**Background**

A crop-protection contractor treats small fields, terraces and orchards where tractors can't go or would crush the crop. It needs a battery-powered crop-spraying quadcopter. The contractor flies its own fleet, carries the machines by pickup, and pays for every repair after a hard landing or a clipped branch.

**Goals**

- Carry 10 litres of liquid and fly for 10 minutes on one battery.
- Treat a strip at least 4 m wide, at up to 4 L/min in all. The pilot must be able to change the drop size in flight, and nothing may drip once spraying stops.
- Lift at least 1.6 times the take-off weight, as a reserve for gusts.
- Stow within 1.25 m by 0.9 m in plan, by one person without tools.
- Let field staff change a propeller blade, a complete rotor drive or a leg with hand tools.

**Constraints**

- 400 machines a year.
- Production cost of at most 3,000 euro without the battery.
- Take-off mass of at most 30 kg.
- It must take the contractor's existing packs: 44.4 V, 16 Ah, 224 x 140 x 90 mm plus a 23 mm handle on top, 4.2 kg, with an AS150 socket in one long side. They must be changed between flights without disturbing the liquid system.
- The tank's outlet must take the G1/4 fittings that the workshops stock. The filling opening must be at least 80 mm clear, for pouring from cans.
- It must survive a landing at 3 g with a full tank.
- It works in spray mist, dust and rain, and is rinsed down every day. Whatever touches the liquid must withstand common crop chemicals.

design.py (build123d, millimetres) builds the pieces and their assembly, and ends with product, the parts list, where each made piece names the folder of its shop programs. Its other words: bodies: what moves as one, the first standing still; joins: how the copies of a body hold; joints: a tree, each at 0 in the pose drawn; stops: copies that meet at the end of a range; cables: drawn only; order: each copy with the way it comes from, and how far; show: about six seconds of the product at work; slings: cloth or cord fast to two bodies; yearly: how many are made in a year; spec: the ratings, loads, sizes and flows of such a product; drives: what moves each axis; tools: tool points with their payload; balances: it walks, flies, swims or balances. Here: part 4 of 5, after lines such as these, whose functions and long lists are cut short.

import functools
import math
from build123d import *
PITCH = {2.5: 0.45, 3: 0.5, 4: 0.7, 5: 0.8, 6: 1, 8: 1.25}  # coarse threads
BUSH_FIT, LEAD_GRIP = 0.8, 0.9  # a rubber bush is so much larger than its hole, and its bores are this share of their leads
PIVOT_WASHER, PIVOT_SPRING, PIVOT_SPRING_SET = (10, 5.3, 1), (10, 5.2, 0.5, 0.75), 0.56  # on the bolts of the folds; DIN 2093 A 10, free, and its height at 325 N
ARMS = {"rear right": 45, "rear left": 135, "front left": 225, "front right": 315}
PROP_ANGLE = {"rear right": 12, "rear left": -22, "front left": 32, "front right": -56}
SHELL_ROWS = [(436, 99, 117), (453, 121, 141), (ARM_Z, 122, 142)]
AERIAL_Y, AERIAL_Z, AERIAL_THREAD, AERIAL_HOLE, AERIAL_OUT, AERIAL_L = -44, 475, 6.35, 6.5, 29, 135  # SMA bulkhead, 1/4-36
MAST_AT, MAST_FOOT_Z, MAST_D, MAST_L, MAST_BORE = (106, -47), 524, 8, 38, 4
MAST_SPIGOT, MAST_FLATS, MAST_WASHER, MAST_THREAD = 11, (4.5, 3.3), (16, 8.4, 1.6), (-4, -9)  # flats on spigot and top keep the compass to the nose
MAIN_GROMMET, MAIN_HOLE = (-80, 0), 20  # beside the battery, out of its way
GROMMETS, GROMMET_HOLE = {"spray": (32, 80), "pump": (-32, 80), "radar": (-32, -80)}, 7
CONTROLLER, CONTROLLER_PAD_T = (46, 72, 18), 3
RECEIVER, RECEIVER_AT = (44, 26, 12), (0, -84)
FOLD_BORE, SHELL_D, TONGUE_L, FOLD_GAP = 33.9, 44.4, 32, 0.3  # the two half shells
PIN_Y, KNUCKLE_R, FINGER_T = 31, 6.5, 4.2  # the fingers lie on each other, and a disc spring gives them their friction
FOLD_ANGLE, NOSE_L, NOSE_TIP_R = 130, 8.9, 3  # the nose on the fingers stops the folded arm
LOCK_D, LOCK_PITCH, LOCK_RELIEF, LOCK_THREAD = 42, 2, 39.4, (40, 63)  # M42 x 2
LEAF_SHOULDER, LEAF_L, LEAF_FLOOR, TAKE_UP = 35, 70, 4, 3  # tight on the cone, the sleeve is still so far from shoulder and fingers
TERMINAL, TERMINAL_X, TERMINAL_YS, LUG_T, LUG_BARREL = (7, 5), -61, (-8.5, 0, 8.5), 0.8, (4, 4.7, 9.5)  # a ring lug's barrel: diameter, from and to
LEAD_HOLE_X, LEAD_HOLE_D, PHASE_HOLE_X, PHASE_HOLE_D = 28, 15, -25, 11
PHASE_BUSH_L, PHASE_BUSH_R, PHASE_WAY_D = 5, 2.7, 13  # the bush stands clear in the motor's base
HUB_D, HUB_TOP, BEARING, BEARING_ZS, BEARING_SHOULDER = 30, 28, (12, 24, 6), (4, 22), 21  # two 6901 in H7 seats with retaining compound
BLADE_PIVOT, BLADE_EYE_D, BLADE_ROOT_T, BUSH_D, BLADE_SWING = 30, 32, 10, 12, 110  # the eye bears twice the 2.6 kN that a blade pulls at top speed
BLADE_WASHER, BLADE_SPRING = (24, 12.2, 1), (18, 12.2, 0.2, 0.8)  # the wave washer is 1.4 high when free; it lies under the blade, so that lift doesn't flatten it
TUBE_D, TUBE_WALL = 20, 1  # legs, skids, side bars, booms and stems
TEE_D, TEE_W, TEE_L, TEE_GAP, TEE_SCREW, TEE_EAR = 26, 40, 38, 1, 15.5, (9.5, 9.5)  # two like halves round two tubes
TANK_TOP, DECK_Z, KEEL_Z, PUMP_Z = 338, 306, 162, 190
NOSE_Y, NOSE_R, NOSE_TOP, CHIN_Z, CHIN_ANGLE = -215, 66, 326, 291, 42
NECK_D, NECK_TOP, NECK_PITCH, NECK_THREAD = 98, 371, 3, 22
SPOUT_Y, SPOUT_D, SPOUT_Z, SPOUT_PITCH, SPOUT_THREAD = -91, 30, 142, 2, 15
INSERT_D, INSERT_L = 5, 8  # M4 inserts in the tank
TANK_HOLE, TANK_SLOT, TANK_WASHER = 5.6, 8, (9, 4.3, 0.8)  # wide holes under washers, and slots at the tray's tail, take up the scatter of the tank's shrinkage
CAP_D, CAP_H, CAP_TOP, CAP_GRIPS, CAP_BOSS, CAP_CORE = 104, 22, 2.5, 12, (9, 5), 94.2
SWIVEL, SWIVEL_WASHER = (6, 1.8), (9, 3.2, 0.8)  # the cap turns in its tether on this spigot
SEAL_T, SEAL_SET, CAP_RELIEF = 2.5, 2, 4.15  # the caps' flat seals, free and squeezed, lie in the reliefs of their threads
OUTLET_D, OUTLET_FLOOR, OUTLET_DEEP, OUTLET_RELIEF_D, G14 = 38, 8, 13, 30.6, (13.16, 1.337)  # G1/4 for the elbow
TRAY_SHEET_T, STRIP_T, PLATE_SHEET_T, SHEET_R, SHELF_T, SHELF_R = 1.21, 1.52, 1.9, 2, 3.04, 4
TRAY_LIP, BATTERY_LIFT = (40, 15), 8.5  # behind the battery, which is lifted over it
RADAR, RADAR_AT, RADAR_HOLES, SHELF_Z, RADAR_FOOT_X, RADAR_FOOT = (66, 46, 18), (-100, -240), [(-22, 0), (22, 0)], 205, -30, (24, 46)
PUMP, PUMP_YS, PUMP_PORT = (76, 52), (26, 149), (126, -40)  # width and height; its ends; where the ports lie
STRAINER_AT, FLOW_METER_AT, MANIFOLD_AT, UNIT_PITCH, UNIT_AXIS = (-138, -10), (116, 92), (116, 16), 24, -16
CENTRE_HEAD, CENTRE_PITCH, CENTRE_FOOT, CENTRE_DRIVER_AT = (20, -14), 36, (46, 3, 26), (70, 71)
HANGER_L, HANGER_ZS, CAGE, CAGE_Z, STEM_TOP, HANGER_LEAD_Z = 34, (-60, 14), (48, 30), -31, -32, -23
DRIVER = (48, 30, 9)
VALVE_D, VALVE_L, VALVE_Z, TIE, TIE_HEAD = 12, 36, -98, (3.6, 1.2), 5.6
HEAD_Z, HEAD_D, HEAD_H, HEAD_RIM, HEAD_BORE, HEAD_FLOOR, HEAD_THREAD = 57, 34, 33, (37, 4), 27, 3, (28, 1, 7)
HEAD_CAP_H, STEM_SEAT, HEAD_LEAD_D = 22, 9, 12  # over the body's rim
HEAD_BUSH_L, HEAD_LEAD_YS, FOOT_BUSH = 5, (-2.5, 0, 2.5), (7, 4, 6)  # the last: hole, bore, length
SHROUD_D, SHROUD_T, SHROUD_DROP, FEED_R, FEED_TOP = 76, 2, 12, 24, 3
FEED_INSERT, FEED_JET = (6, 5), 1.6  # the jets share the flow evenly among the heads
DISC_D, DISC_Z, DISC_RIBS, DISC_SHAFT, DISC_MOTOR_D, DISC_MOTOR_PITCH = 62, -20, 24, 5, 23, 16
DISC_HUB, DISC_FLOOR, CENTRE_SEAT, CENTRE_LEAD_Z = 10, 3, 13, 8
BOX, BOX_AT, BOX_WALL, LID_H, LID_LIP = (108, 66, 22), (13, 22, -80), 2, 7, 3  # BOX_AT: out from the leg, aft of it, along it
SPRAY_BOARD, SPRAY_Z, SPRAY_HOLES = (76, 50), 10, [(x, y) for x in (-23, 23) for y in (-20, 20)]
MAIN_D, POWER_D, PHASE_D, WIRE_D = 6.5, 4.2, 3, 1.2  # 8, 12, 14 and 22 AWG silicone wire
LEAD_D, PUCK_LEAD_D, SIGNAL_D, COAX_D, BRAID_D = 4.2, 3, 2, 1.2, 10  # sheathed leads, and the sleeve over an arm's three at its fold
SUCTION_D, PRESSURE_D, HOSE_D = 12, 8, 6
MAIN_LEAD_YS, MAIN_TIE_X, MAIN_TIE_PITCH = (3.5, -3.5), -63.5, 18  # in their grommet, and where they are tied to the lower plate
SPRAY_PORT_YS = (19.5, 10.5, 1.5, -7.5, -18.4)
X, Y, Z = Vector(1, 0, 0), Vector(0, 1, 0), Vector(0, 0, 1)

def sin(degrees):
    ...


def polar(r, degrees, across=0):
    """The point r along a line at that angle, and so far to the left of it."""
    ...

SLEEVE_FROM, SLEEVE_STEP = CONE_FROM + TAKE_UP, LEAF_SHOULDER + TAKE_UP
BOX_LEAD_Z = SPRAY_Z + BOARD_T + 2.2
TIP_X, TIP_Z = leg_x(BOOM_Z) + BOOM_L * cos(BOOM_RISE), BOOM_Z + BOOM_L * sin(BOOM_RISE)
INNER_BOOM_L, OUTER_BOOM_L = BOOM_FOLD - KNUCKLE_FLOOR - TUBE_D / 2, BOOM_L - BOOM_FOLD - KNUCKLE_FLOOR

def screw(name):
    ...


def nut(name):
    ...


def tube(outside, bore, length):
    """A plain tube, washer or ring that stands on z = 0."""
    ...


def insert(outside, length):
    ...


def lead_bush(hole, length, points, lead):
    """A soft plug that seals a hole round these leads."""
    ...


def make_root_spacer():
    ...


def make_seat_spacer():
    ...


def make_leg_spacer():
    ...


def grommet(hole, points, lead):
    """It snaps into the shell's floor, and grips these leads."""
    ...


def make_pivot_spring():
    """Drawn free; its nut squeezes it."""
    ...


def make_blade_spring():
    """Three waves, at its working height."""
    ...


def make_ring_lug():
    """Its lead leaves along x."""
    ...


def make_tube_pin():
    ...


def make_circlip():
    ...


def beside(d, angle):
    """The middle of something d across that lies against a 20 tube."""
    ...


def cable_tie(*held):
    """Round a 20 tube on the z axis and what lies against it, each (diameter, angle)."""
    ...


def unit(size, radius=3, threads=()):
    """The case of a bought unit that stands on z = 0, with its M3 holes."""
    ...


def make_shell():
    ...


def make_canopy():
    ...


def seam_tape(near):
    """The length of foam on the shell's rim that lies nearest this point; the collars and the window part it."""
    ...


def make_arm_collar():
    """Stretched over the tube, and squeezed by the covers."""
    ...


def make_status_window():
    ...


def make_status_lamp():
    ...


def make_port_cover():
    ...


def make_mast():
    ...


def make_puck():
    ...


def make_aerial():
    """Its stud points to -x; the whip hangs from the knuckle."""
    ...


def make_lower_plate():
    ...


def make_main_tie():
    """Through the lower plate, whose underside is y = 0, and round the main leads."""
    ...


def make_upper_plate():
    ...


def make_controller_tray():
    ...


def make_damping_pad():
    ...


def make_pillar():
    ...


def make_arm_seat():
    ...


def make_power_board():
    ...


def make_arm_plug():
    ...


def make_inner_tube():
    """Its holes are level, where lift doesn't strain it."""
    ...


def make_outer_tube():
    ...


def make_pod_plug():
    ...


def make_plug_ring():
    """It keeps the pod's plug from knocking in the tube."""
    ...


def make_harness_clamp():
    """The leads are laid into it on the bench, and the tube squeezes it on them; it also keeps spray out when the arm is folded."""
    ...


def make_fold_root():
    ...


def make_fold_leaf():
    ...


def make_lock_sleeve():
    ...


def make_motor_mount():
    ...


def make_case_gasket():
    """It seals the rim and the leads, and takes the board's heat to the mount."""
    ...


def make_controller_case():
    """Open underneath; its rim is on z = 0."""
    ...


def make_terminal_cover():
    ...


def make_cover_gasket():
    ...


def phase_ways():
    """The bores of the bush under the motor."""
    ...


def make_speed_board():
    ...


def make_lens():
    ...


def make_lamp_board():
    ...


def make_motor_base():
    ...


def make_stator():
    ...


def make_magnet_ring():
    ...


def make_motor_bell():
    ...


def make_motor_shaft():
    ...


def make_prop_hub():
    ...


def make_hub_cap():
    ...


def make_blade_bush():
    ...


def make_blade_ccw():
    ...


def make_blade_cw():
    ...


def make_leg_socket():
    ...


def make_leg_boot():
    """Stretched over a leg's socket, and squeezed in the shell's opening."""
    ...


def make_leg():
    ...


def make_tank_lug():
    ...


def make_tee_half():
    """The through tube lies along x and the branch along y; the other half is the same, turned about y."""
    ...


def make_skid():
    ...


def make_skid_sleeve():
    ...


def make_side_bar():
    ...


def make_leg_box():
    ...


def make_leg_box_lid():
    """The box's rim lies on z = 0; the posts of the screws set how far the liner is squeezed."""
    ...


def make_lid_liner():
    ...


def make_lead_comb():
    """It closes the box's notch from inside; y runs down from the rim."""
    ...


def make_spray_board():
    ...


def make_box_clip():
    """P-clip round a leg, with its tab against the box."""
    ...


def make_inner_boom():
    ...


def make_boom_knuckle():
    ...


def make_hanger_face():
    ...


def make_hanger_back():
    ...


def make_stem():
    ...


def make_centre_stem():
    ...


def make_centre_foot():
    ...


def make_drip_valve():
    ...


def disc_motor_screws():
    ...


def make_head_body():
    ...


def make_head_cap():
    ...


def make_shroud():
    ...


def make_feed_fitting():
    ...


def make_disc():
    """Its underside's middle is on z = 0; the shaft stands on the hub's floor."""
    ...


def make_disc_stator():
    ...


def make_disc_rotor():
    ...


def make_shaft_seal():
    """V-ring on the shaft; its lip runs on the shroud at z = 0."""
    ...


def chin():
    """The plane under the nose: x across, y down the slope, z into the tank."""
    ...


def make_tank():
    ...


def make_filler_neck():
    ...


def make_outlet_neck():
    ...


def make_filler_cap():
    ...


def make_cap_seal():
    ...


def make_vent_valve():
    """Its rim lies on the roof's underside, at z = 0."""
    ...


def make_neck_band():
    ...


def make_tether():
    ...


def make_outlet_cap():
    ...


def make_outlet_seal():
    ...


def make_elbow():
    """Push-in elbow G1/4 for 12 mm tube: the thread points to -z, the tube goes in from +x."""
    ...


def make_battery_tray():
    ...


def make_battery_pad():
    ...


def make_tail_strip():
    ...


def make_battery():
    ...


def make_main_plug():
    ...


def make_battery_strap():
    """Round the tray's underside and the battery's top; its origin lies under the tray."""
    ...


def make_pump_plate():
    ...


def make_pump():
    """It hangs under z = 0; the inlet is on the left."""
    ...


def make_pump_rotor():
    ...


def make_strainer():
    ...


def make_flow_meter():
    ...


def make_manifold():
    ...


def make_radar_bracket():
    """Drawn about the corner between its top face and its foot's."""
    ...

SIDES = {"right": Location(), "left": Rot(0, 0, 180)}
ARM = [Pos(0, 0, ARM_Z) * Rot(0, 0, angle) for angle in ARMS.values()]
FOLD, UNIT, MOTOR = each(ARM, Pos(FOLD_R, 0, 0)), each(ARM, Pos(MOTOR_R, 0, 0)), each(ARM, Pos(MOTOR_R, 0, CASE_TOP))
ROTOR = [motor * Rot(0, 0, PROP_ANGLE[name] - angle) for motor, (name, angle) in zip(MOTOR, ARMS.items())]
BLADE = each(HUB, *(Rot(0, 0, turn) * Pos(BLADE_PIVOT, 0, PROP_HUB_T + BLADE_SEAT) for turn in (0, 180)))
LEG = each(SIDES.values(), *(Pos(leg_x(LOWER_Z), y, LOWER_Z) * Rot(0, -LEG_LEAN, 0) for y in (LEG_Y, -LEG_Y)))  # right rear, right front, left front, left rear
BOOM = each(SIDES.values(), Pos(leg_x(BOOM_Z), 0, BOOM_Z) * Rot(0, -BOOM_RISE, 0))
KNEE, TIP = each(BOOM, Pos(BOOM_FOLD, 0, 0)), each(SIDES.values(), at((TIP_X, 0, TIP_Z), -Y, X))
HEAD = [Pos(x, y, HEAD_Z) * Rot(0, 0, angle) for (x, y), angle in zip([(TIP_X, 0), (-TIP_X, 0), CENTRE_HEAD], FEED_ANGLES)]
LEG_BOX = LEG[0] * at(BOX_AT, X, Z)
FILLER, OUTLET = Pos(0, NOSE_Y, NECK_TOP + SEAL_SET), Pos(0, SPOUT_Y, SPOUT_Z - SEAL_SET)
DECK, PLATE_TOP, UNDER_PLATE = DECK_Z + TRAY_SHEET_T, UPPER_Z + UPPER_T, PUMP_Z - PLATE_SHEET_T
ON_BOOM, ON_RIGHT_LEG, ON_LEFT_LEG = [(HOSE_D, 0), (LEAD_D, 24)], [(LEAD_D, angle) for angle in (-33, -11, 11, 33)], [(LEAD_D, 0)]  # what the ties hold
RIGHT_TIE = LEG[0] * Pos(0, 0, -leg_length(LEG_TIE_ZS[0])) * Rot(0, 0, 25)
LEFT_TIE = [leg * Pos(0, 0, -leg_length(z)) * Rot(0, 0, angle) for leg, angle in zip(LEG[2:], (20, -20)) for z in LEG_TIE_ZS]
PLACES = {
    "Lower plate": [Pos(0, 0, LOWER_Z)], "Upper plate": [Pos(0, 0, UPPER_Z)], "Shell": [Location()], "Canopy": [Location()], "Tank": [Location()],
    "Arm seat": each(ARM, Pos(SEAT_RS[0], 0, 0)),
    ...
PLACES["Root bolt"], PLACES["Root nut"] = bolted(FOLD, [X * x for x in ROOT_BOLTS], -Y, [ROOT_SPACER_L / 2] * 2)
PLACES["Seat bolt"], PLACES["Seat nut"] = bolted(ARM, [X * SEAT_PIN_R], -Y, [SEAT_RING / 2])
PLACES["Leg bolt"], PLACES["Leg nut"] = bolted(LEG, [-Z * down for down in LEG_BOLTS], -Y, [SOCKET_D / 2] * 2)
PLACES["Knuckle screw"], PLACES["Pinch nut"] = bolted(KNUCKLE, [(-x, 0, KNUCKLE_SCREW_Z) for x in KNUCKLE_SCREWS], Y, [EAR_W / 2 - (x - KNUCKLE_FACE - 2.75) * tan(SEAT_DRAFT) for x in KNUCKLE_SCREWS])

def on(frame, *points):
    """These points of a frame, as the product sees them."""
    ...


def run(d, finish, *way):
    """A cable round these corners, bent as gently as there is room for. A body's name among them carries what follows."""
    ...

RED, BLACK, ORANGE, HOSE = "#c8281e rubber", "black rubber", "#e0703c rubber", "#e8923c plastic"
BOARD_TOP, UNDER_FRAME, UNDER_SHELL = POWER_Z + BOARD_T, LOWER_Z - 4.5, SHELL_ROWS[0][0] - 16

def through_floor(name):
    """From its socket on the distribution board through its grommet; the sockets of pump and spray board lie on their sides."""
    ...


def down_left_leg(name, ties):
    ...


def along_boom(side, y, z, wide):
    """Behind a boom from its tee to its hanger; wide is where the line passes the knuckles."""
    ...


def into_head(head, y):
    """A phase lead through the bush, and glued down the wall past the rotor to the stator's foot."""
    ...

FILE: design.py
def spray_cables():
    """The leads of the radar, the pump, the flow meter and the three discs."""
    edge = -SPRAY_BOARD[0] / 2 + 3
    from_box = [on(LEG_BOX, *((x, y, BOX_LEAD_Z) for x in (edge, -BOX[0] / 2, -BOX[0] / 2 - 8))) for y in SPRAY_PORT_YS]
    lines = [[*start, *on(RIGHT_TIE, (*beside(d, angle), 7), (*beside(d, angle), -7), (*polar(18, angle), -24))] for start, (d, angle) in zip(from_box, ON_RIGHT_LEG)]
    radar, level, (cx, cy) = Vector(*RADAR_AT, SHELF_Z - SHELF_T - RADAR[2] / 2), UNDER_PLATE + UNIT_AXIS, CENTRE_DRIVER_AT
    (lead_y, lead_z), driver_z = beside(*ON_BOOM[1]), UNDER_PLATE - DRIVER[2] / 2
    tips = [[*along_boom(side, lead_y, -lead_z, 17), (sign * (TIP_X + 40), 17, TIP_Z - 3), (sign * (TIP_X + 40), -sign * 18, TIP_Z + CAGE_Z), (sign * (TIP_X + DRIVER[0] / 2), -sign * 18, TIP_Z + CAGE_Z)]
            for side, sign in enumerate((1, -1))]
    cables = [run(LEAD_D, ORANGE, *down_left_leg("radar", LEFT_TIE[:2]), (-204, -82, 255), (-185, -200, 205), radar - X * 62, radar - X * RADAR[0] / 2),
              run(LEAD_D, ORANGE, *down_left_leg("pump", LEFT_TIE[2:]), (-198, 88, 255), (-150, 135, 200), (-10, 175, 170), (-10, PUMP_YS[1], 170)),
              run(LEAD_D, BLACK, *through_floor("spray"), (110, 124, UNDER_SHELL), (172, 124, 322), (184, 96, 322), *from_box[4][::-1]),
              run(LEAD_D, RED, *lines[0], (210, 56, 244), (232, 30, 214), *tips[0]),
              run(LEAD_D, RED, *lines[1], (206, 84, 244), (172, 72, 198), (140, 54, driver_z), (cx + 30, 54, driver_z), (cx + DRIVER[1] / 2, 54, driver_z)),
              run(LEAD_D, BLACK, *lines[2], (200, 84, 246), (172, FLOW_METER_AT[1], 205), (152, FLOW_METER_AT[1], level), (FLOW_METER_AT[0] + 14, FLOW_METER_AT[1], level)),
              run(LEAD_D, RED, *lines[3], (184, 98, 258), (108, 171, 258), (-108, 171, 258), (-178, 104, 240), (-222, 64, 222), *tips[1])]
    x, y, z = *CENTRE_HEAD, KEEL_Z - CENTRE_LEAD_Z
    for aside, bore in zip((-WIRE_D, 0, WIRE_D), HEAD_LEAD_YS):
        cables += [run(WIRE_D, BLACK, f"{name} boom tip", *on(tip, (aside, HANGER_LEAD_Z, TEE_D / 2 + 0.5), (aside, HANGER_LEAD_Z, 0)), *into_head(head, bore)) for tip, head, name in zip(TIP, HEAD, SIDES)]
        cables.append(run(WIRE_D, BLACK, (cx + aside, cy - DRIVER[0] / 2, driver_z), (cx + aside, 34 - aside, driver_z), (52, 14 - aside, z), (x + aside, 10 - aside, z), (x + aside, y + 6, z), (x + aside, y, z),
                          *into_head(HEAD[2], bore)))
    return cables


def hoses():
    """From the sump through strainer, pump, flow meter and manifold to the heads."""
    (sx, sy), (fx, fy), (mx, my), (py, pz) = STRAINER_AT, FLOW_METER_AT, MANIFOLD_AT, PUMP_PORT
    level, port, sump = UNDER_PLATE + UNIT_AXIS, UNDER_PLATE + pz, OUTLET.position.Z - OUTLET_FLOOR - 17.5
    feeds = [on(head, (FEED_R, 0, FEED_TOP + 26), (FEED_R, 0, FEED_TOP + 6)) for head in HEAD]
    lines = [run(SUCTION_D, HOSE, (-10, SPOUT_Y, sump), (-62, SPOUT_Y, sump), (-106, -150, 132), (sx, -120, level), (sx, sy - 27, level)),
             run(SUCTION_D, HOSE, (sx, sy + 27, level), (sx, 62, level), (-100, py, port), (11 - PUMP[0] / 2, py, port)),
             run(PRESSURE_D, HOSE, (PUMP[0] / 2 - 11, py, port), (62, py, port), (104, 178, 134), (134, 172, 160), (fx, 146, level), (fx, fy + 20, level)),
             run(PRESSURE_D, BLACK, (fx, fy - 20, level), (mx, my + 19, level)),
             run(HOSE_D, BLACK, (mx, my, level - 11), (mx, my, 122), (42, -52, 122), feeds[2][0] + Z * 30, feeds[2][1])]
    roots = [[(mx + 11, my, level), (176, my, level)], [(mx, my - 19, level), (mx, -58, level - 4), (60, -62, 146), (-60, -62, 146), (-150, 12, 152)]]
    for side, (sign, name) in enumerate(zip((1, -1), SIDES)):
        top, inlet, outlet, low = on(PLACES["Drip valve"][side], (0, 0, 28), (0, 0, 9), (0, 0, -9), (0, 0, -23))
        round_stem = on(HEAD[side], (*polar(23, -38), 45)) if side else []
        lines += [run(HOSE_D, HOSE, *roots[side], *on(BOOM[side], (18, sign * 17, -21)), *along_boom(side, beside(HOSE_D, 0)[0], 0, 18), (sign * (TIP_X + 54), 18, TIP_Z + 4), (sign * (TIP_X + 46), top.Y / 2, TIP_Z - 50), top, inlet),
                  run(HOSE_D, HOSE, f"{name} boom tip", outlet, low, *round_stem, *feeds[side])]
    return lines


def laid(name, piece):
    return [place * piece for place in PLACES[name]]


if __name__ == "__main__":
    assembly = Compound(children=[
        *laid("Lower plate", make_lower_plate()),  # Lower plate
        *laid("Upper plate", make_upper_plate()),  # Upper plate
        *laid("Arm seat", make_arm_seat()),  # Arm seat
        *laid("Seat screw", screw("ISO7380 M4x8")),  # Seat screw
        *laid("Seat spacer", make_seat_spacer()),  # Seat spacer
        *laid("Seat bolt", screw("ISO4762 M4x50")),  # Seat bolt
        *laid("Seat nut", nut("ISO10511 M4")),  # Seat nut
        *laid("Pillar", make_pillar()),  # Pillar
        *laid("Shell", make_shell()),  # Shell
        *laid("Canopy", make_canopy()),  # Canopy
        *laid("Cover screw", screw("ISO7380 M3x12")),  # Cover screw
        *laid("Side seal", seam_tape((SHELL_ROWS[-1][1], 0))),  # Side seal
        *laid("Nose seal", seam_tape((50, -SHELL_ROWS[-1][1]))),  # Nose seal
        *laid("Power board", make_power_board()),  # Power board
        *laid("Board screw", screw("TAPPING 2.9x9.5")),  # Board screw
        *laid("Arm plug", make_arm_plug()),  # Arm plug
        *laid("Grommet", grommet(MAIN_HOLE, [(0, y) for y in MAIN_LEAD_YS], MAIN_D)),  # Grommet
        *laid("Lead grommet", grommet(GROMMET_HOLE, [(0, 0)], LEAD_D)),  # Lead grommet
        *laid("Aerial", make_aerial()),  # Aerial
        *laid("Aerial nut", nut("SMA")),  # Aerial nut
        *laid("Status window", make_status_window()),  # Status window
        *laid("Status lamp", make_status_lamp()),  # Status lamp
        *laid("Port cover", make_port_cover()),  # Port cover
        *laid("Mast", make_mast()),  # Mast
        *laid("Mast washer", tube(*MAST_WASHER)),  # Mast washer
        *laid("Mast nut", nut("ISO4035 M8")),  # Mast nut
        *laid("Puck", make_puck()),  # Puck
        *laid("Controller tray", make_controller_tray()),  # Controller tray
        *laid("Tray screw", screw("ISO7380 M3x10")),  # Tray screw
        *laid("Tray nut", nut("ISO10511 M3")),  # Tray nut
        *laid("Damping pad", make_damping_pad()),  # Damping pad
        *laid("Flight controller", unit(CONTROLLER)),  # Flight controller
        *laid("Receiver", unit(RECEIVER)),  # Receiver
        *laid("Arm collar", make_arm_collar()),  # Arm collar
        *laid("Inner tube", make_inner_tube()),  # Inner tube
        *laid("Fold root", make_fold_root()),  # Fold root
        *laid("Root spacer", make_root_spacer()),  # Root spacer
        *laid("Harness clamp", make_harness_clamp()),  # Harness clamp
        *laid("Root bolt", screw("ISO4762 M4x50")),  # Root bolt
        *laid("Root nut", nut("ISO10511 M4")),  # Root nut
        *laid("Fold leaf", make_fold_leaf()),  # Fold leaf
        *laid("Fold bolt", screw("ISO4762 M5x50")),  # Fold bolt
        *laid("Pivot washer", tube(*PIVOT_WASHER)),  # Pivot washer
        *laid("Pivot spring", make_pivot_spring()),  # Pivot spring
        *laid("Fold nut", nut("ISO7040 M5")),  # Fold nut
        *laid("Outer tube", make_outer_tube()),  # Outer tube
        *laid("Tube pin", make_tube_pin()),  # Tube pin
        *laid("Pod plug", make_pod_plug()),  # Pod plug
        *laid("Plug ring", make_plug_ring()),  # Plug ring
        *laid("Lock sleeve", make_lock_sleeve()),  # Lock sleeve
        *laid("Motor mount", make_motor_mount()),  # Motor mount
        *laid("Pinch screw", screw("ISO4762 M3x12")),  # Pinch screw
        *laid("Locating screw", screw("ISO7380 M2.5x5")),  # Locating screw
        *laid("Case gasket", make_case_gasket()),  # Case gasket
        *laid("Speed board", make_speed_board()),  # Speed board
        *laid("Speed board screw", screw("ISO7380 M2.5x5")),  # Speed board screw
        *laid("Phase terminal", tube(TERMINAL[0], 3, TERMINAL[1])),  # Phase terminal
        *laid("Ring lug", make_ring_lug()),  # Ring lug
        *laid("Terminal screw", screw("ISO7380 M3x5")),  # Terminal screw
        *laid("Controller case", make_controller_case()),  # Controller case
        *laid("Case screw", screw("ISO4762 M3x8")),  # Case screw
        *laid("Cover gasket", make_cover_gasket()),  # Cover gasket
        *laid("Terminal cover", make_terminal_cover()),  # Terminal cover
        *laid("Terminal cover screw", screw("ISO7380 M3x8")),  # Terminal cover screw
        *laid("Rear lens", make_lens()),  # Rear lens
        *laid("Front lens", make_lens()),  # Front lens
        *laid("Lamp board", make_lamp_board()),  # Lamp board
        *laid("Lens screw", screw("ISO7380 M2.5x5")),  # Lens screw
        *laid("Motor base", make_motor_base()),  # Motor base
        *laid("Motor screw", screw("ISO7380 M4x8")),  # Motor screw
        *laid("Lead bush", lead_bush(PHASE_HOLE_D, PHASE_BUSH_L, phase_ways(), PHASE_D)),  # Lead bush
        *laid("Bearing outer ring", tube(BEARING[1], 16.4, BEARING[2])),  # Bearing outer ring
        *laid("Bearing inner ring", tube(15.8, BEARING[0], BEARING[2])),  # Bearing inner ring
        *laid("Stator", make_stator()),  # Stator
        *laid("Magnet ring", make_magnet_ring()),  # Magnet ring
        *laid("Motor bell", make_motor_bell()),  # Motor bell
        *laid("Motor shaft", make_motor_shaft()),  # Motor shaft
        *laid("Circlip", make_circlip()),  # Circlip
        *laid("Propeller hub", make_prop_hub()),  # Propeller hub
        *laid("Hub cap", make_hub_cap()),  # Hub cap
        *laid("Hub screw", screw("ISO7380 M3x30")),  # Hub screw
        *laid("Blade bolt", screw("ISO7380 M6x22")),  # Blade bolt
        *laid("Blade CCW", make_blade_ccw()),  # Blade CCW
        *laid("Blade CW", make_blade_cw()),  # Blade CW
        *laid("Blade bush", make_blade_bush()),  # Blade bush
        *laid("Blade washer", tube(*BLADE_WASHER)),  # Blade washer
        *laid("Blade spring", make_blade_spring()),  # Blade spring
        *laid("Leg socket", make_leg_socket()),  # Leg socket
        *laid("Socket screw", screw("ISO7380 M4x10")),  # Socket screw
        *laid("Leg boot", make_leg_boot()),  # Leg boot
        *laid("Leg", make_leg()),  # Leg
        *laid("Leg spacer", make_leg_spacer()),  # Leg spacer
        *laid("Leg bolt", screw("ISO7380 M4x35")),  # Leg bolt
        *laid("Leg nut", nut("ISO10511 M4")),  # Leg nut
        *laid("Tank lug", make_tank_lug()),  # Tank lug
        *laid("Lug screw", screw("ISO4762 M4x12")),  # Lug screw
        *laid("Tee half", make_tee_half()),  # Tee half
        *laid("Tee screw", screw("TAPPING 3.9x19")),  # Tee screw
        *laid("Skid", make_skid()),  # Skid
        *laid("Skid sleeve", make_skid_sleeve()),  # Skid sleeve
        *laid("Side bar", make_side_bar()),  # Side bar
        *laid("Leg box", make_leg_box()),  # Leg box
        *laid("Leg box lid", make_leg_box_lid()),  # Leg box lid
        *laid("Lid liner", make_lid_liner()),  # Lid liner
        *laid("Lead comb", make_lead_comb()),  # Lead comb
        *laid("Lid screw", screw("TAPPING 2.9x13")),  # Lid screw
        *laid("Spray board", make_spray_board()),  # Spray board
        *laid("Box clip", make_box_clip()),  # Box clip
        *laid("Clip screw", screw("TAPPING 3.9x9.5")),  # Clip screw
        *laid("Inner boom", make_inner_boom()),  # Inner boom
        *laid("Outer boom", tube(TUBE_D, TUBE_D - 2 * TUBE_WALL, OUTER_BOOM_L)),  # Outer boom
        *laid("Boom knuckle", make_boom_knuckle()),  # Boom knuckle
        *laid("Knuckle screw", screw("ISO4762 M3x16")),  # Knuckle screw
        *laid("Pinch nut", nut("ISO10511 M3")),  # Pinch nut
        *laid("Knuckle washer", tube(10, 5.3, 1)),  # Knuckle washer
        *laid("Knuckle bolt", screw("ISO7380 M5x22")),  # Knuckle bolt
        *laid("Knuckle nut", nut("ISO7040 M5")),  # Knuckle nut
        *laid("Hanger face", make_hanger_face()),  # Hanger face
        *laid("Hanger back", make_hanger_back()),  # Hanger back
        *laid("Hanger screw", screw("TAPPING 3.9x19")),  # Hanger screw
        *laid("Disc driver", unit(DRIVER)),  # Disc driver
        *laid("Stem", make_stem()),  # Stem
        *laid("Centre stem", make_centre_stem()),  # Centre stem
        *laid("Centre foot", make_centre_foot()),  # Centre foot
        *laid("Foot screw", screw("ISO7380 M4x10")),  # Foot screw
        *laid("Head body", make_head_body()),  # Head body
        *laid("Head cap", make_head_cap()),  # Head cap
        *laid("Head bush", lead_bush(HEAD_LEAD_D, HEAD_BUSH_L, [(0, y) for y in HEAD_LEAD_YS], WIRE_D)),  # Head bush
        *laid("Foot bush", tube(FOOT_BUSH[0] + BUSH_FIT, *FOOT_BUSH[1:])),  # Foot bush
        *laid("Feed insert", insert(*FEED_INSERT)),  # Feed insert
        *laid("Shroud", make_shroud()),  # Shroud
        *laid("Feed fitting", make_feed_fitting()),  # Feed fitting
        *laid("Disc stator", make_disc_stator()),  # Disc stator
        *laid("Disc rotor", make_disc_rotor()),  # Disc rotor
        *laid("Disc motor screw", screw("ISO4762 M2.5x8")),  # Disc motor screw
        *laid("Shaft seal", make_shaft_seal()),  # Shaft seal
        *laid("Disc", make_disc()),  # Disc
        *laid("Disc screw", screw("ISO7380 M3x8")),  # Disc screw
        *laid("Drip valve", make_drip_valve()),  # Drip valve
        *laid("Main tie", make_main_tie()),  # Main tie
        *laid("Valve tie", cable_tie((VALVE_D, 0))),  # Valve tie
        *laid("Boom tie", cable_tie(*ON_BOOM)),  # Boom tie
        *laid("Right leg tie", cable_tie(*ON_RIGHT_LEG)),  # Right leg tie
        *laid("Left leg tie", cable_tie(*ON_LEFT_LEG)),  # Left leg tie
        *laid("Tank", make_tank()),  # Tank
        *laid("Filler neck", make_filler_neck()),  # Filler neck
        *laid("Outlet neck", make_outlet_neck()),  # Outlet neck
        *laid("Insert", insert(INSERT_D, INSERT_L)),  # Insert
        *laid("Filler cap", make_filler_cap()),  # Filler cap
        *laid("Cap seal", make_cap_seal()),  # Cap seal
        *laid("Vent valve", make_vent_valve()),  # Vent valve
        *laid("Swivel washer", tube(*SWIVEL_WASHER)),  # Swivel washer

        *laid("Swivel screw", screw("TAPPING 2.9x6.5")),  # Swivel screw
        *laid("Neck band", make_neck_band()),  # Neck band
        *laid("Tether", make_tether()),  # Tether
        *laid("Tether screw", screw("TAPPING 2.2x6.5")),  # Tether screw
        *laid("Outlet cap", make_outlet_cap()),  # Outlet cap
        *laid("Outlet seal", make_outlet_seal()),  # Outlet seal
        *laid("Elbow", make_elbow()),  # Elbow
        *laid("Battery tray", make_battery_tray()),  # Battery tray
        *laid("Deck washer", tube(*TANK_WASHER)),  # Deck washer
        *laid("Deck screw", screw("ISO7380 M4x8")),  # Deck screw
        *laid("Tail strip", make_tail_strip()),  # Tail strip
        *laid("Strip screw", screw("ISO7380 M4x10")),  # Strip screw
        *laid("Battery pad", make_battery_pad()),  # Battery pad
        *laid("Battery", make_battery()),  # Battery
        *laid("Battery strap", make_battery_strap()),  # Battery strap
        *laid("Main plug", make_main_plug()),  # Main plug
        *laid("Pump plate", make_pump_plate()),  # Pump plate
        *laid("Pump", make_pump()),  # Pump
        *laid("Pump rotor", make_pump_rotor()),  # Pump rotor
        *laid("Pump washer", tube(*TANK_WASHER)),  # Pump washer
        *laid("Pump screw", screw("ISO7380 M4x12")),  # Pump screw
        *laid("Strainer", make_strainer()),  # Strainer
        *laid("Flow meter", make_flow_meter()),  # Flow meter
        *laid("Manifold", make_manifold()),  # Manifold
        *laid("Unit screw", screw("ISO7380 M3x8")),  # Unit screw
        *laid("Radar bracket", make_radar_bracket()),  # Radar bracket
        *laid("Bracket screw", screw("ISO7380 M4x10")),  # Bracket screw
        *laid("Radar", unit(RADAR, threads=RADAR_HOLES)),  # Radar
        *laid("Radar screw", screw("ISO7380 M3x8")),  # Radar screw
    ])


# ---- The product

def made(folder, material, finish, **more):
    return {"folder": folder, "material": material, "finish": finish, **more}


def bought(name, material, finish, grams, **more):
    return {"bought": name, "material": material, "finish": finish, "grams": grams, **more}


def thread(male, d, pitch, start, end):
    return {"male": male, "d": d, "pitch": pitch, "from": list(start), "to": list(end)}


ALLOY, HARD_ALLOY, EXTRUDED, SHEET, NYLON = "aluminium 6061-T6", "aluminium 7075-T6", "aluminium 6063-T6", "aluminium 5052-H32", "PA6-GF30"
PLATE_ALLOY = ALLOY
LAMINATE = "phenolic laminate"
BLADE_NYLON = NYLON
DARK, TAN, OCHRE, GRAPHITE, GREY, SILVER = "#36383c plastic", "#cfa873 plastic", "#d4ab62 plastic", "#3b3d42 paint", "#77797c paint", "aluminium"
WINDINGS = "frameless outrunner motor 8118, 36 teeth and 42 magnets, 100 rpm/V, 44.4 V 60 A"
DISC_MOTOR = "brushless outrunner motor 1808, 270 rpm/V, 44.4 V 1.3 A, with its bearings"
PUMP_UNIT = "brushless motor 44.4 V 60 W with driver and diaphragm pump head, 5 L/min, 3.5 bar, IP67"
CABLE_TIE = bought("cable tie 3.6 x 140, nylon, 180 N", "PA6", "#d8d8d0 plastic", 0.4, flexible=True)
UNIT_THREADS = [thread(False, 3, PITCH[3], (0, side * UNIT_PITCH / 2, 0), (0, side * UNIT_PITCH / 2, -7)) for side in (-1, 1)]

# Every machine screw in metal takes threadlocker, which also seals those that pass into the speed controller's case and the heads; the boards are lacquered.
PIECES = {
    "Lower plate": made("lower_plate", PLATE_ALLOY, GRAPHITE),
    "Upper plate": made("upper_plate", PLATE_ALLOY, GRAPHITE),
    "Arm seat": made("arm_seat", EXTRUDED, GRAPHITE),
    "Seat screw": {"bought": "ISO7380 M4x8", "finish": "blackened steel"},
    "Seat spacer": made("seat_spacer", ALLOY, SILVER),
    "Seat bolt": {"bought": "ISO4762 M4x50", "finish": "blackened steel"},
    "Seat nut": {"bought": "ISO10511 M4"},
    "Pillar": made("pillar", ALLOY, SILVER),
    "Shell": made("shell", "ASA", TAN),
    "Canopy": made("canopy", "ASA", "#d9364d plastic"),
    "Cover screw": {"bought": "ISO7380 M3x12", "finish": "blackened steel"},
    "Side seal": bought("self-adhesive EPDM foam tape 4 x 1.5, cut to 170", "foam", BLACK, 0.2),
    "Nose seal": bought("self-adhesive EPDM foam tape 4 x 1.5, cut to 70", "foam", BLACK, 0.1),
    "Power board": made("power_board", "FR4", "green plastic"),
    "Board screw": {"bought": "TAPPING 2.9x9.5"},
    "Arm plug": bought("XT60 plug and socket, 30 A, 60 A for seconds", "PA6", "yellow plastic", 7),
    "Grommet": bought("rubber grommet for a 20 mm hole, 2 mm panel, with two bores for 6.5 mm leads", "rubber EPDM", BLACK, 2.5, flexible=True),
    "Lead grommet": bought("rubber grommet for a 7 mm hole, 2 mm panel, 4 mm lead", "rubber EPDM", BLACK, 0.5, flexible=True),
    "Aerial": bought("2.4 GHz whip aerial with knuckle and SMA bulkhead", "TPE", DARK, 18, threads=[thread(True, AERIAL_THREAD, 0.706, (0, 0, 0), (-7, 0, 0))]),
    "Aerial nut": bought("SMA bulkhead nut 1/4-36", "brass C360", "brass", 0.4, threads=[thread(False, AERIAL_THREAD, 0.706, (0, 0, 0), (0, 0, 2))]),
    "Status window": made("status_window", "PC", "#8f8670 plastic"),
    "Status lamp": bought("status LED module 5 V 0.3 W", "PC", "white plastic", 2),
    "Port cover": made("port_cover", "PC", "black plastic"),
    "Mast": made("mast", ALLOY, GRAPHITE, threads=[thread(True, MAST_D, PITCH[8], *((0, 0, z) for z in MAST_THREAD))]),
    "Mast washer": {"bought": "ISO7089 M8"},
    "Mast nut": {"bought": "ISO4035 M8"},
    "Puck": bought("GNSS receiver and compass puck 5 V", "ABS", DARK, 33),
    "Controller tray": made("controller_tray", LAMINATE, DARK),
    "Tray screw": {"bought": "ISO7380 M3x10", "finish": "blackened steel"},
    "Tray nut": {"bought": "ISO10511 M3"},
    "Damping pad": made("damping_pad", "foam", BLACK),
    "Flight controller": bought("flight controller for sprayers 5 V 2 W, with gyros and barometer", "ABS", DARK, 87),
    "Receiver": bought("2.4 GHz radio receiver 5 V", "ABS", DARK, 16),
    "Arm collar": made("arm_collar", "rubber EPDM", "dark grey rubber"),
    "Inner tube": bought("carbon fibre tube 36 x 33, cut to 267 and cross-drilled", "carbon fibre", DARK, 67),
    "Fold root": made("fold_root", NYLON, DARK),
    "Root spacer": made("root_spacer", ALLOY, SILVER),
    "Harness clamp": made("harness_clamp", "rubber EPDM", BLACK),
    "Root bolt": {"bought": "ISO4762 M4x50", "finish": "blackened steel"},
    "Root nut": {"bought": "ISO10511 M4"},
    "Fold leaf": made("fold_leaf", NYLON, DARK, threads=[thread(True, LOCK_D, LOCK_PITCH, *((x, 0, 0) for x in LOCK_THREAD))]),
    "Fold bolt": {"bought": "ISO4762 M5x50", "finish": "blackened steel"},
    "Pivot washer": {"bought": "ISO7089 M5"},
    "Pivot spring": bought("disc spring DIN 2093 A, 10 x 5.2 x 0.5, 325 N", "stainless spring steel 301", "stainless steel", 0.22, flexible=True),
    "Fold nut": {"bought": "ISO7040 M5"},
    "Outer tube": bought("carbon fibre tube 35 x 32, cut to 335 and cross-drilled", "carbon fibre", DARK, 82),
    "Tube pin": {"bought": "ISO2338 3x6"},
    "Pod plug": bought("XT90 (2+2) plug and socket with signal pins, 45 A, 90 A for seconds", "PA6", "yellow plastic", 15),
    "Plug ring": made("plug_ring", "foam", BLACK),
    "Lock sleeve": made("lock_sleeve", NYLON, DARK, threads=[thread(False, LOCK_D, LOCK_PITCH, *((0, 0, x - SLEEVE_FROM) for x in (SLEEVE_STEP, LEAF_L)))]),
    "Motor mount": made("motor_mount", EXTRUDED, SILVER),
    "Pinch screw": {"bought": "ISO4762 M3x12", "finish": "blackened steel"},
    "Locating screw": {"bought": "ISO7380 M2.5x5", "finish": "blackened steel"},
    "Case gasket": made("case_gasket", "silicone", "grey rubber"),
    "Speed board": made("speed_board", "FR4", "green plastic"),
    "Speed board screw": {"bought": "ISO7380 M2.5x5", "finish": "blackened steel"},
    "Phase terminal": bought("surface-mount screw terminal M3, 7 x 5, tinned brass, 70 A", "brass C360", "zinc steel", 1.3, threads=[thread(False, 3, PITCH[3], (0, 0, TERMINAL[1]), (0, 0, 0))]),
    "Ring lug": bought("ring lug DIN 46234 3-2.5, tinned copper, crimped on a lead of the motor", "copper", "zinc steel", 0.6),
    "Terminal screw": {"bought": "ISO7380 M3x5"},
    "Controller case": made("controller_case", ALLOY, SILVER),
    "Case screw": {"bought": "ISO4762 M3x8", "finish": "blackened steel"},
    "Cover gasket": made("cover_gasket", "silicone", "grey rubber"),
    "Terminal cover": made("terminal_cover", ALLOY, SILVER),
    "Terminal cover screw": {"bought": "ISO7380 M3x8", "finish": "blackened steel"},
    "Rear lens": made("lens", "PC", "#3fd06a plastic"),
    "Front lens": made("lens", "PC", "#ff7a3c plastic"),
    "Lamp board": made("lamp_board", "FR4", "white plastic"),
    "Lens screw": {"bought": "ISO7380 M2.5x5", "finish": "blackened steel"},
    "Motor base": made("motor_base", ALLOY, SILVER),
    "Motor screw": {"bought": "ISO7380 M4x8", "finish": "blackened steel"},
    "Lead bush": bought("sealing insert for an 11 mm bore, 3 leads of 3 mm", "silicone", BLACK, 0.6),
    "Bearing outer ring": {"bought": "BEARING 6901"},
    "Bearing inner ring": {"bought": "BEARING 6901"},
    "Stator": bought(WINDINGS, "electrical steel M270-35A", "copper", 330),
    "Magnet ring": bought(WINDINGS, "mild steel S235", "#3c3d40 paint", 105),
    "Motor bell": made("motor_bell", ALLOY, SILVER),
    "Motor shaft": made("motor_shaft", "stainless steel 420", "stainless steel"),
    "Circlip": bought("shaft circlip DIN 471 12 x 1, groove 11.5 x 1.1", "spring steel", "blackened steel", 0.5, flexible=True),
    "Propeller hub": made("prop_hub", ALLOY, SILVER),
    "Hub cap": made("hub_cap", ALLOY, SILVER),
    "Hub screw": {"bought": "ISO7380 M3x30"},
    "Blade bolt": {"bought": "ISO7380 M6x22"},
    "Blade CCW": made("blade_ccw", BLADE_NYLON, "#2c2d30 plastic"),
    "Blade CW": made("blade_cw", BLADE_NYLON, "#2c2d30 plastic"),
    "Blade bush": made("blade_bush", ALLOY, SILVER),
    "Blade washer": bought("plastic thrust washer 12 x 24 x 1, thickness within 0.05", "PA6", DARK, 0.4),
    "Blade spring": bought("wave spring washer 12 x 18 x 0.2, for 12 mm shaft, 25 N", "stainless spring steel 301", "stainless steel", 0.2, flexible=True),
    "Leg socket": made("leg_socket", ALLOY, GRAPHITE),
    "Socket screw": {"bought": "ISO7380 M4x10", "finish": "blackened steel"},
    "Leg boot": made("leg_boot", "rubber EPDM", "dark grey rubber"),
    "Leg": made("leg", ALLOY, GRAPHITE),
    "Leg spacer": made("leg_spacer", ALLOY, SILVER),
    "Leg bolt": {"bought": "ISO7380 M4x35", "finish": "blackened steel"},
    "Leg nut": {"bought": "ISO10511 M4"},
    "Tank lug": made("tank_lug", NYLON, DARK),
    "Lug screw": {"bought": "ISO4762 M4x12", "finish": "blackened steel"},
    "Tee half": made("tee_half", NYLON, DARK),
    "Tee screw": {"bought": "TAPPING 3.9x19", "finish": "blackened steel"},
    "Skid": made("skid", HARD_ALLOY, SILVER),
    "Skid sleeve": made("skid_sleeve", "foam", "#3a3b3e rubber"),
    "Side bar": made("side_bar", ALLOY, GRAPHITE),
    "Leg box": made("leg_box", "ASA", DARK),
    "Leg box lid": made("leg_box_lid", "ASA", TAN),
    "Lid liner": made("lid_liner", "foam", BLACK),
    "Lead comb": made("lead_comb", "foam", BLACK),
    "Lid screw": {"bought": "TAPPING 2.9x13"},
    "Spray board": made("spray_board", "FR4", "green plastic"),
    "Box clip": bought("P-clip 20, rubber lined", "stainless steel 304", BLACK, 9),
    "Clip screw": {"bought": "TAPPING 3.9x9.5", "finish": "blackened steel"},
    "Inner boom": bought("carbon fibre tube 20 x 18, cut to 295 and cross-drilled", "carbon fibre", DARK, 28),
    "Outer boom": bought("carbon fibre tube 20 x 18, cut to 138", "carbon fibre", DARK, 13),
    "Boom knuckle": made("boom_knuckle", NYLON, DARK),
    "Knuckle screw": {"bought": "ISO4762 M3x16", "finish": "blackened steel"},
    "Pinch nut": {"bought": "ISO10511 M3"},
    "Knuckle washer": {"bought": "NYLON M5"},
    "Knuckle bolt": {"bought": "ISO7380 M5x22", "finish": "blackened steel"},
    "Knuckle nut": {"bought": "ISO7040 M5"},
    "Hanger face": made("hanger_face", NYLON, DARK),
    "Hanger back": made("hanger_back", NYLON, DARK),
    "Hanger screw": {"bought": "TAPPING 3.9x19", "finish": "blackened steel"},
    "Disc driver": bought("brushless speed controller 44.4 V 3 A, with current limit, potted", "ABS", "#4a4238 plastic", 16),
    "Stem": made("stem", ALLOY, GRAPHITE),
    "Centre stem": made("centre_stem", ALLOY, GRAPHITE),
    "Centre foot": made("centre_foot", ALLOY, GRAPHITE),
    "Foot screw": {"bought": "ISO7380 M4x10", "finish": "blackened steel"},
    "Head body": made("head_body", ALLOY, GREY, threads=[thread(False, *HEAD_THREAD[:2], (0, 0, HEAD_H), (0, 0, HEAD_H - HEAD_THREAD[2]))]),
    "Head cap": made("head_cap", ALLOY, GREY, threads=[thread(True, *HEAD_THREAD[:2], (0, 0, -2), (0, 0, -6))]),
    "Head bush": bought("sealing insert for a 12 mm bore, 3 leads of 1.2 mm", "silicone", BLACK, 0.7),
    "Foot bush": bought("silicone cable sleeve for a 7 mm hole, bore 4, 6 long", "silicone", BLACK, 0.2),
    "Feed insert": {"bought": "INSERT M5x5"},
    "Shroud": made("shroud", "acetal (POM)", "#77797c plastic"),
    "Feed fitting": bought("push-in fitting M5, 6 mm tube, 10 bar", "stainless steel 316", "stainless steel", 5, threads=[thread(True, 5, PITCH[5], (0, 0, 0), (0, 0, -4))]),
    "Disc stator": bought(DISC_MOTOR, "electrical steel M270-35A", "copper", 14, threads=[thread(False, 2.5, PITCH[2.5], (x, y, 0), (x, y, 4)) for x, y in disc_motor_screws()]),
    "Disc rotor": bought(DISC_MOTOR, "stainless steel 420", "stainless steel", 14, threads=[thread(False, 3, PITCH[3], *((0, 0, DISC_Z + DISC_FLOOR - HEAD_FLOOR + deep) for deep in (0, 7)))]),
    "Disc motor screw": {"bought": "ISO4762 M2.5x8"},
    "Shaft seal": bought("V-ring seal for a 5 mm shaft, FKM", "rubber FKM", BLACK, 0.2),
    "Disc": made("disc", "acetal (POM)", "#77797c plastic"),
    "Disc screw": {"bought": "ISO7380 M3x8"},
    "Drip valve": bought("in-line anti-drip check valve, 6 mm push-in, opens at 0.3 bar", "acetal (POM)", DARK, 6),
    "Main tie": CABLE_TIE,
    "Valve tie": CABLE_TIE,
    "Boom tie": CABLE_TIE,
    "Right leg tie": CABLE_TIE,
    "Left leg tie": CABLE_TIE,
    "Tank": made("tank", "HDPE", OCHRE),
    "Filler neck": made("filler_neck", "HDPE", OCHRE, threads=[thread(True, NECK_D, NECK_PITCH, *((0, 0, NECK_TOP - NOSE_TOP - down) for down in (0, NECK_THREAD)))]),
    "Outlet neck": made("outlet_neck", "HDPE", OCHRE, threads=[thread(True, SPOUT_D, SPOUT_PITCH, *((0, 0, KEEL_Z - SPOUT_Z - down) for down in (0, SPOUT_THREAD)))]),
    "Insert": {"bought": "INSERT M4x8"},
    "Filler cap": made("filler_cap", "PP", DARK, threads=[thread(False, NECK_D, NECK_PITCH, (0, 0, -CAP_RELIEF), (0, 0, CAP_TOP - CAP_H))]),
    "Cap seal": made("cap_seal", "rubber FKM", BLACK),
    "Vent valve": bought("umbrella valve 12 mm for a 2.5 mm hole, opens at 5 mbar", "rubber FKM", BLACK, 0.3),
    "Swivel washer": bought("large or penny washer ISO7093 M3, 9 x 0.8, stainless steel", "stainless steel 304", "stainless steel", 0.3),
    "Swivel screw": {"bought": "TAPPING 2.9x6.5"},
    "Neck band": made("neck_band", "PP", DARK),
    "Tether": made("tether", "PP", DARK, flexible=True),
    "Tether screw": {"bought": "TAPPING 2.2x6.5"},
    "Outlet cap": made("outlet_cap", "acetal (POM)", DARK, threads=[thread(False, SPOUT_D, SPOUT_PITCH, (0, 0, CAP_RELIEF), (0, 0, OUTLET_DEEP)), thread(False, *G14, (0, 0, 0), (0, 0, -OUTLET_FLOOR))]),
    "Outlet seal": made("outlet_seal", "rubber FKM", BLACK),
    "Elbow": bought("push-in elbow G1/4, 12 mm tube, swivelling, 10 bar", "PBT-GF30", DARK, 28, threads=[thread(True, *G14, (0, 0, 0), (0, 0, -7))]),
    "Battery tray": made("battery_tray", SHEET, GRAPHITE),
    "Deck washer": {"bought": "ISO7089 M4", "finish": "blackened steel"},
    "Deck screw": {"bought": "ISO7380 M4x8", "finish": "blackened steel"},
    "Tail strip": made("tail_strip", SHEET, SILVER),
    "Strip screw": {"bought": "ISO7380 M4x10", "finish": "blackened steel"},
    "Battery pad": made("battery_pad", "foam", BLACK),
    "Battery": bought("lithium polymer pack 12S 44.4 V 16 Ah, with protection board, fuse and thermistor", "ABS", "#26272b plastic", 4200),
    "Battery strap": bought("hook-and-loop cinch strap 20 x 600", "fabric", "black fabric", 12, flexible=True),
    "Main plug": bought("AS150 anti-spark plug, 150 A, 200 A for seconds", "PA6", "#e8c81e plastic", 22),
    "Pump plate": made("pump_plate", SHEET, GRAPHITE),
    "Pump": bought(PUMP_UNIT, "PP-GF30", DARK, 310),
    "Pump rotor": bought(PUMP_UNIT, "mild steel S235", "#3c3d40 paint", 80),
    "Pump washer": {"bought": "ISO7089 M4", "finish": "blackened steel"},
    "Pump screw": {"bought": "ISO7380 M4x12", "finish": "blackened steel"},
    "Strainer": bought("in-line strainer 50 mesh, 12 mm push-in", "PP", "#77797c plastic", 34, threads=UNIT_THREADS),
    "Flow meter": bought("turbine flow meter 5 V, 0.3 to 6 L/min, 8 mm push-in", "acetal (POM)", DARK, 30, threads=UNIT_THREADS),
    "Manifold": bought("push-in manifold 8 mm to 3 x 6 mm, with an anti-drip check valve in its lower port, opens at 0.3 bar", "PBT-GF30", DARK, 22, threads=UNIT_THREADS),
    "Unit screw": {"bought": "ISO7380 M3x8", "finish": "blackened steel"},
    "Radar bracket": made("radar_bracket", SHEET, SILVER),
    "Bracket screw": {"bought": "ISO7380 M4x10", "finish": "blackened steel"},
    "Radar": bought("24 GHz height radar 5 V 1.5 W, IP67", "ABS", "#6f7880 plastic", 75, threads=[thread(False, 3, PITCH[3], (x, y, 0), (x, y, 7)) for x, y in RADAR_HOLES]),
    "Radar screw": {"bought": "ISO7380 M3x8", "finish": "blackened steel"},
}


def share(name, k=0, of=1):
    """The numbers of the copies that belong to the k-th of so many like units."""
    count = len(PLACES[name]) // of
    return range(k * count + 1, (k + 1) * count + 1)


def copies(names, k=0, of=1):
    return [f"{name}-{number}" for name in names.split(", ") for number in share(name, k, of)]


def paired(first, second, how):
    """Joins each copy of the second to its own copy of the first."""
    count = len(PLACES[first])
    return [[f"{first}-{k + 1}", copy, how] for k in range(count) for copy in copies(second, k, count)]


def heading(place, way):
    return [round(v, 4) for v in (place * Pos(way)).position - place.position]


def hinge(name, on_body, moves, place, axis=Z, **more):
    return {"name": name, "type": "hinge", "on": on_body, "moves": moves, "at": list(place.position), "axis": heading(place, axis), **more}


def put(name, k=0, of=1, way=Z, travel=60):
    """Steps that bring a unit's copies in from `way` of their own places; those that come the same way go together."""
    steps = {}
    for number in share(name, k, of):
        steps.setdefault(tuple(heading(PLACES[name][number - 1], way)), []).append(f"{name}-{number}")
    return [{"put": together, "from": list(direction), "travel": travel} for direction, together in steps.items()]


def first(name, k=0, of=1):
    return [{"put": copies(name, k, of)}]


def group(name, steps, way=None, travel=60):
    """Builds these aside, and brings them in as one."""
    return [{"group": name, "steps": steps}, {"put": [f"@{name}"], **({"from": list(way), "travel": travel} if way else {})}]


def blade_of(k):
    """The name of an arm's blades, and which pair of that name it has."""
    return ("Blade CCW", "Blade CW")[k % 2], k // 2


def lens_of(k):
    return ("Rear lens", "Front lens")[k // 2], k % 2


def arm_steps(k):
    out, up, blades, pair = heading(ARM[k], X), tuple(Z), *blade_of(k)
    # Each bearing is pushed on by its inner ring while the shaft's head lies on the anvil; its outer ring slides into the base with retaining compound
    lower, upper = ({"put": copies("Bearing outer ring, Bearing inner ring", 2 * k + j, 8), "from": [0, 0, -1], "travel": 40} for j in (0, 1))
    bell = [*first("Motor bell", k, 4), *put("Motor shaft", k, 4), upper]
    motor = [*first("Motor base", k, 4), {"put": copies("Stator, Magnet ring", k, 4), "from": list(up), "travel": 40}, *group(f"bell {k + 1}", bell, up), lower, *put("Circlip", k, 4, -Z, 12),
             *put("Controller case", k, 4, -Z), *put("Motor screw", k, 4), *put("Lead bush", k, 4, -Z)]
    board_steps = [*first("Speed board", k, 4), *put("Phase terminal", k, 4)]
    lamp = [*first(*lens_of(k), 2), *put("Lamp board", k, 4, -Z, 20)]
    pod = [*first("Motor mount", k, 4), *put("Case gasket", k, 4), *group(f"speed board {k + 1}", board_steps, up), *put("Speed board screw", k, 4), *group(f"motor {k + 1}", motor, up), *put("Case screw", k, 4),
           *put("Ring lug", k, 4, travel=25), *put("Terminal screw", k, 4, travel=25), *put("Cover gasket", k, 4), *put("Terminal cover", k, 4), *put("Terminal cover screw", k, 4),
           *group(f"lamp {k + 1}", lamp, out, 20), *put("Lens screw", k, 4)]
    propeller = first("Propeller hub", k, 4)
    for j in (0, 1):
        propeller += [*put("Blade bush", 2 * k + j, 8), *put("Blade spring", 2 * k + j, 8), *put("Blade washer", 4 * k + 2 * j, 16), *put(blades, 2 * pair + j, 4),
                      *put("Blade washer", 4 * k + 2 * j + 1, 16)]
    propeller += [*put("Hub cap", k, 4), *put("Blade bolt", k, 4)]
    # The arm's harness is made up on the bench with both its plugs, laid into its clamp, and drawn in before the fold is built round it
    return [*put("Harness clamp", k, 4), *put("Fold root", k, 4, X), *put("Root spacer", k, 4, -Z), *put("Root bolt", k, 4), *put("Root nut", k, 4),
            *group(f"leaf {k + 1}", [*first("Fold leaf", k, 4), *put("Outer tube", k, 4, travel=80), *put("Tube pin", k, 4, travel=15)], out),
            *put("Fold bolt", k, 4), *put("Pivot washer", k, 6), *put("Pivot spring", k, 6), *put("Fold nut", k, 4), *put("Lock sleeve", k, 4, travel=345),
            *group(f"pod plug {k + 1}", [*first("Pod plug", k, 4), *put("Plug ring", k, 4)], out, 115),
            *group(f"power unit {k + 1}", pod, out, 100), *put("Locating screw", k, 4), *put("Pinch screw", k, 4),
            *group(f"propeller {k + 1}", propeller, up), *put("Hub screw", k, 4)]


def head_steps(k, stem):
    """stem: the steps that put its stem in."""
    return [*first("Head body", k, 3), {"put": copies("Disc stator, Disc rotor", k, 3), "from": [0, 0, 1], "travel": 60}, *put("Shroud", k, 3, -Z), *put("Disc motor screw", k, 3),
            *put("Feed insert", k, 3), *put("Feed fitting", k, 3), *put("Shaft seal", k, 3, -Z), *put("Disc", k, 3, -Z), *put("Disc screw", k, 3), *put("Head cap", k, 3), *put("Head bush", k, 3), *stem]


def tee_steps(tees, first_half, branch):
    """One half of each tee goes on the tube that is there; then the other tube is laid on its pegs, and the tees are closed."""
    halves = [[step for k in tees for step in put("Tee half", 2 * k + j, 20, travel=20)] for j in (first_half, 1 - first_half)]
    return [*halves[0], *branch, *halves[1], *(step for k in tees for step in put("Tee screw", k, 10, travel=25))]


def boom_steps(k):
    steps = [*first("Inner boom", k, 2), *put("Boom knuckle", 2 * k, 4, X), *put("Knuckle screw", 2 * k, 4), *put("Pinch nut", 2 * k, 4), *put("Knuckle washer", k, 2, -Z), *put("Boom knuckle", 2 * k + 1, 4, Y),
             *put("Knuckle bolt", k, 2), *put("Pivot washer", 4 + k, 6), *put("Pivot spring", 4 + k, 6), *put("Knuckle nut", k, 2),
             *put("Outer boom", k, 2), *put("Knuckle screw", 2 * k + 1, 4), *put("Pinch nut", 2 * k + 1, 4), *put("Hanger back", k, 2),
             *group(f"head {k + 1}", head_steps(k, put("Stem", k, 2)), heading(TIP[k], Z)), *put("Hanger face", k, 2), *put("Hanger screw", k, 2), *put("Disc driver", k, 3),
             *put("Drip valve", k, 2, X), {"put": copies("Valve tie", k, 2), "in_place": "tied"}]
    return tee_steps([8 + k], 0, group(f"boom {k + 1}", steps, heading(BOOM[k], Z), 30))


def washer_steps(washer, screw_name):
    """Each washer goes in with its screw."""
    count = len(PLACES[washer])
    return [step for k in range(count) for step in (*put(washer, k, count), *put(screw_name, k, count))]


def tank_steps():
    pump = [*first("Pump plate"), *put("Strainer", way=-Z), *put("Flow meter", way=-Z), *put("Manifold", way=-Z), *put("Unit screw")]
    return [*first("Tank"), *put("Filler neck"), *put("Outlet neck"), *put("Insert", travel=100), *put("Battery tray"), *washer_steps("Deck washer", "Deck screw"),
            *put("Tail strip"), *put("Strip screw"), *put("Battery pad"),
            *group("pump plate", pump, -Z), {"put": ["Pump-1", "Pump rotor-1"], "from": [0, 0, -1], "travel": 60}, *washer_steps("Pump washer", "Pump screw"),
            *group("outlet", [*first("Outlet cap"), *put("Outlet seal"), *put("Elbow")], -Z), *put("Disc driver", 2, 3), *group("foot", [*first("Centre foot"), *put("Foot bush", way=-Z)], -Z), *put("Foot screw"),
            *group("head 3", head_steps(2, put("Centre stem")), -Z),
            *group("radar", [*first("Radar bracket"), *put("Radar"), *put("Radar screw")], -chin().z_dir), *put("Bracket screw"),
            *put("Neck band"), *group("cap", [*first("Filler cap"), *put("Cap seal", way=-Z), *put("Vent valve", way=-Z)], Z), *put("Tether"), *put("Tether screw"), *put("Swivel washer"), *put("Swivel screw")]


def leg_bolt_steps(j):
    return [step for k in range(j, 8, 2) for step in (*put("Leg spacer", k, 8, -Z, 30), *put("Leg bolt", k, 8, travel=35), *put("Leg nut", k, 8, travel=15))]


def order():
    shell = [*first("Shell"), *put("Grommet"), *put("Lead grommet"), *group("power board", [*first("Power board"), *put("Arm plug")], Z), *put("Board screw", 0, 2), *put("Aerial", way=X), *put("Aerial nut"), *put("Port cover"),
             {"put": copies("Side seal, Nose seal"), "from": [0, 0, 1], "travel": 10}]
    top = [*first("Upper plate"), *put("Controller tray"), *put("Tray screw"), *put("Tray nut"), *put("Damping pad"), *put("Flight controller"), *put("Receiver")]
    box = [*first("Leg box"), *put("Box clip", way=-X), *put("Clip screw"), *put("Spray board"), *put("Board screw", 1, 2), *put("Lead comb", way=-Y),
           *group("lid", [*first("Leg box lid"), *put("Lid liner", way=-Z)], heading(LEG_BOX, Z)), *put("Lid screw")]
    steps = [*first("Lower plate"), *put("Arm seat"), *put("Seat screw", 0, 2), *put("Inner tube", travel=100), *put("Seat spacer", way=-Z), *put("Seat bolt"), *put("Seat nut"), *put("Arm collar", travel=200),
             *group("shell", shell, -Z), *put("Pillar"), *put("Cover screw", 0, 2), {"put": copies("Main tie"), "in_place": "tied"}, *put("Leg socket", way=-Z), *put("Socket screw"), *put("Leg boot", way=-Z, travel=80),
             *group("upper plate", top, Z), *put("Seat screw", 1, 2), *group("status lamp", [*first("Status window"), *put("Status lamp", way=-Z)], -Y), *put("Leg", way=-Z)]
    steps += [*leg_bolt_steps(0), *group("leg box", box, heading(LEG[0], -Z), 400), *group("tank", tank_steps(), -Z, 420), *put("Tank lug", way=-Z, travel=280)]
    steps += [*leg_bolt_steps(1), *put("Lug screw", travel=120)]
    for k in (0, 1):
        steps += [*tee_steps([4 + 2 * k, 5 + 2 * k], 1, put("Side bar", k, 2, X)), *boom_steps(k), *tee_steps([2 * k, 2 * k + 1], 1, put("Skid", k, 2, X)), *put("Skid sleeve", k, 2, travel=190)]
    steps += [step for k in range(4) for step in arm_steps(k)]
    steps += [*group("canopy", [*first("Canopy"), *put("Mast"), *put("Mast washer"), *put("Mast nut"), *put("Puck")], Z, 80), *put("Cover screw", 1, 2)]
    steps += [{"put": ["Battery-1"], "path": [[0, 0, BATTERY_LIFT], [0, 260, 0]]}, {"put": copies("Battery strap"), "in_place": "threaded"}, *put("Main plug", way=-X, travel=20)]
    return steps + [{"put": copies("Boom tie, Right leg tie, Left leg tie"), "in_place": "tied"}]


BODIES, JOINTS, STOPS, DRIVES = {"frame": ["Lower plate-1"]}, [], [], []
UNLOCKED, UNSCREWED = (360 * travel / LOCK_PITCH for travel in (TONGUE_L + 2 - SLEEVE_FROM, LEAF_L - SLEEVE_FROM))  # clear of the tongue; right off the leaf
ACROSS = {name: (angle + 90 - PROP_ANGLE[name] + 90) % 180 - 90 for name, angle in ARMS.items()}  # turns a hub square to its arm
FOLDED_BLADES = {}
for k, (name, angle) in enumerate(ARMS.items()):
    blades, pair = blade_of(k)
    following = list(ARMS)[(k + 1) % 4]
    inward = 90 * round(sin(PROP_ANGLE[name] + ACROSS[name] - angle))
    FOLDED_BLADES[name] = {f"{name} rotor": ACROSS[name], f"{name} blade 1": inward, f"{name} blade 2": -inward}
    BODIES[f"{name} arm"] = copies("Fold leaf, Outer tube, Motor mount, Pinch screw, Case gasket, Speed board, Speed board screw, Controller case, Case screw, Lamp board, Lens screw, Motor base, Motor screw, "
                                   "Lead bush, Bearing outer ring, Stator, Tube pin, Pod plug, Plug ring, Locating screw, Phase terminal, Ring lug, Terminal screw, Cover gasket, Terminal cover, "
                                   "Terminal cover screw", k, 4) + copies(*lens_of(k), 2)
    BODIES[f"{name} sleeve"] = copies("Lock sleeve", k, 4)
    BODIES[f"{name} propeller"] = copies("Bearing inner ring, Magnet ring, Motor bell, Motor shaft, Circlip, Propeller hub, Hub cap, Hub screw, Blade bolt, Blade bush, Blade washer, Blade spring", k, 4)
    JOINTS += [hinge(f"{name} fold", "frame", f"{name} arm", FOLD[k] * Pos(0, PIN_Y, 0), range=[0, FOLD_ANGLE], holds_by=copies("Lock sleeve, Fold root", k, 4),
                     after={f"{name} lock": UNLOCKED, **FOLDED_BLADES[name], f"{following} rotor": ACROSS[following] + 90}),
               hinge(f"{name} lock", f"{name} arm", f"{name} sleeve", FOLD[k], X, type="screw", pitch=LOCK_PITCH, range=[0, UNSCREWED], comes_out=True),
               hinge(f"{name} rotor", f"{name} arm", f"{name} propeller", ROTOR[k])]
    STOPS += [{"joint": f"{name} fold", "at": end, "between": copies("Fold leaf, Fold root", k, 4)} for end in (0, FOLD_ANGLE)]
    DRIVES.append({"joint": f"{name} rotor", "by": copies("Stator, Magnet ring", k, 4), "rated": 2.2, "peak": 4, "speed": 6 * 4400})
    for j in (0, 1):
        blade_copy = copies(blades, 2 * pair + j, 4)
        BODIES[f"{name} wing {j + 1}"] = blade_copy
        JOINTS.append(hinge(f"{name} blade {j + 1}", f"{name} propeller", f"{name} wing {j + 1}", BLADE[2 * k + j], range=[-BLADE_SWING, BLADE_SWING],
                            holds_by=copies("Blade washer", 4 * k + 2 * j + 1, 16) + blade_copy))
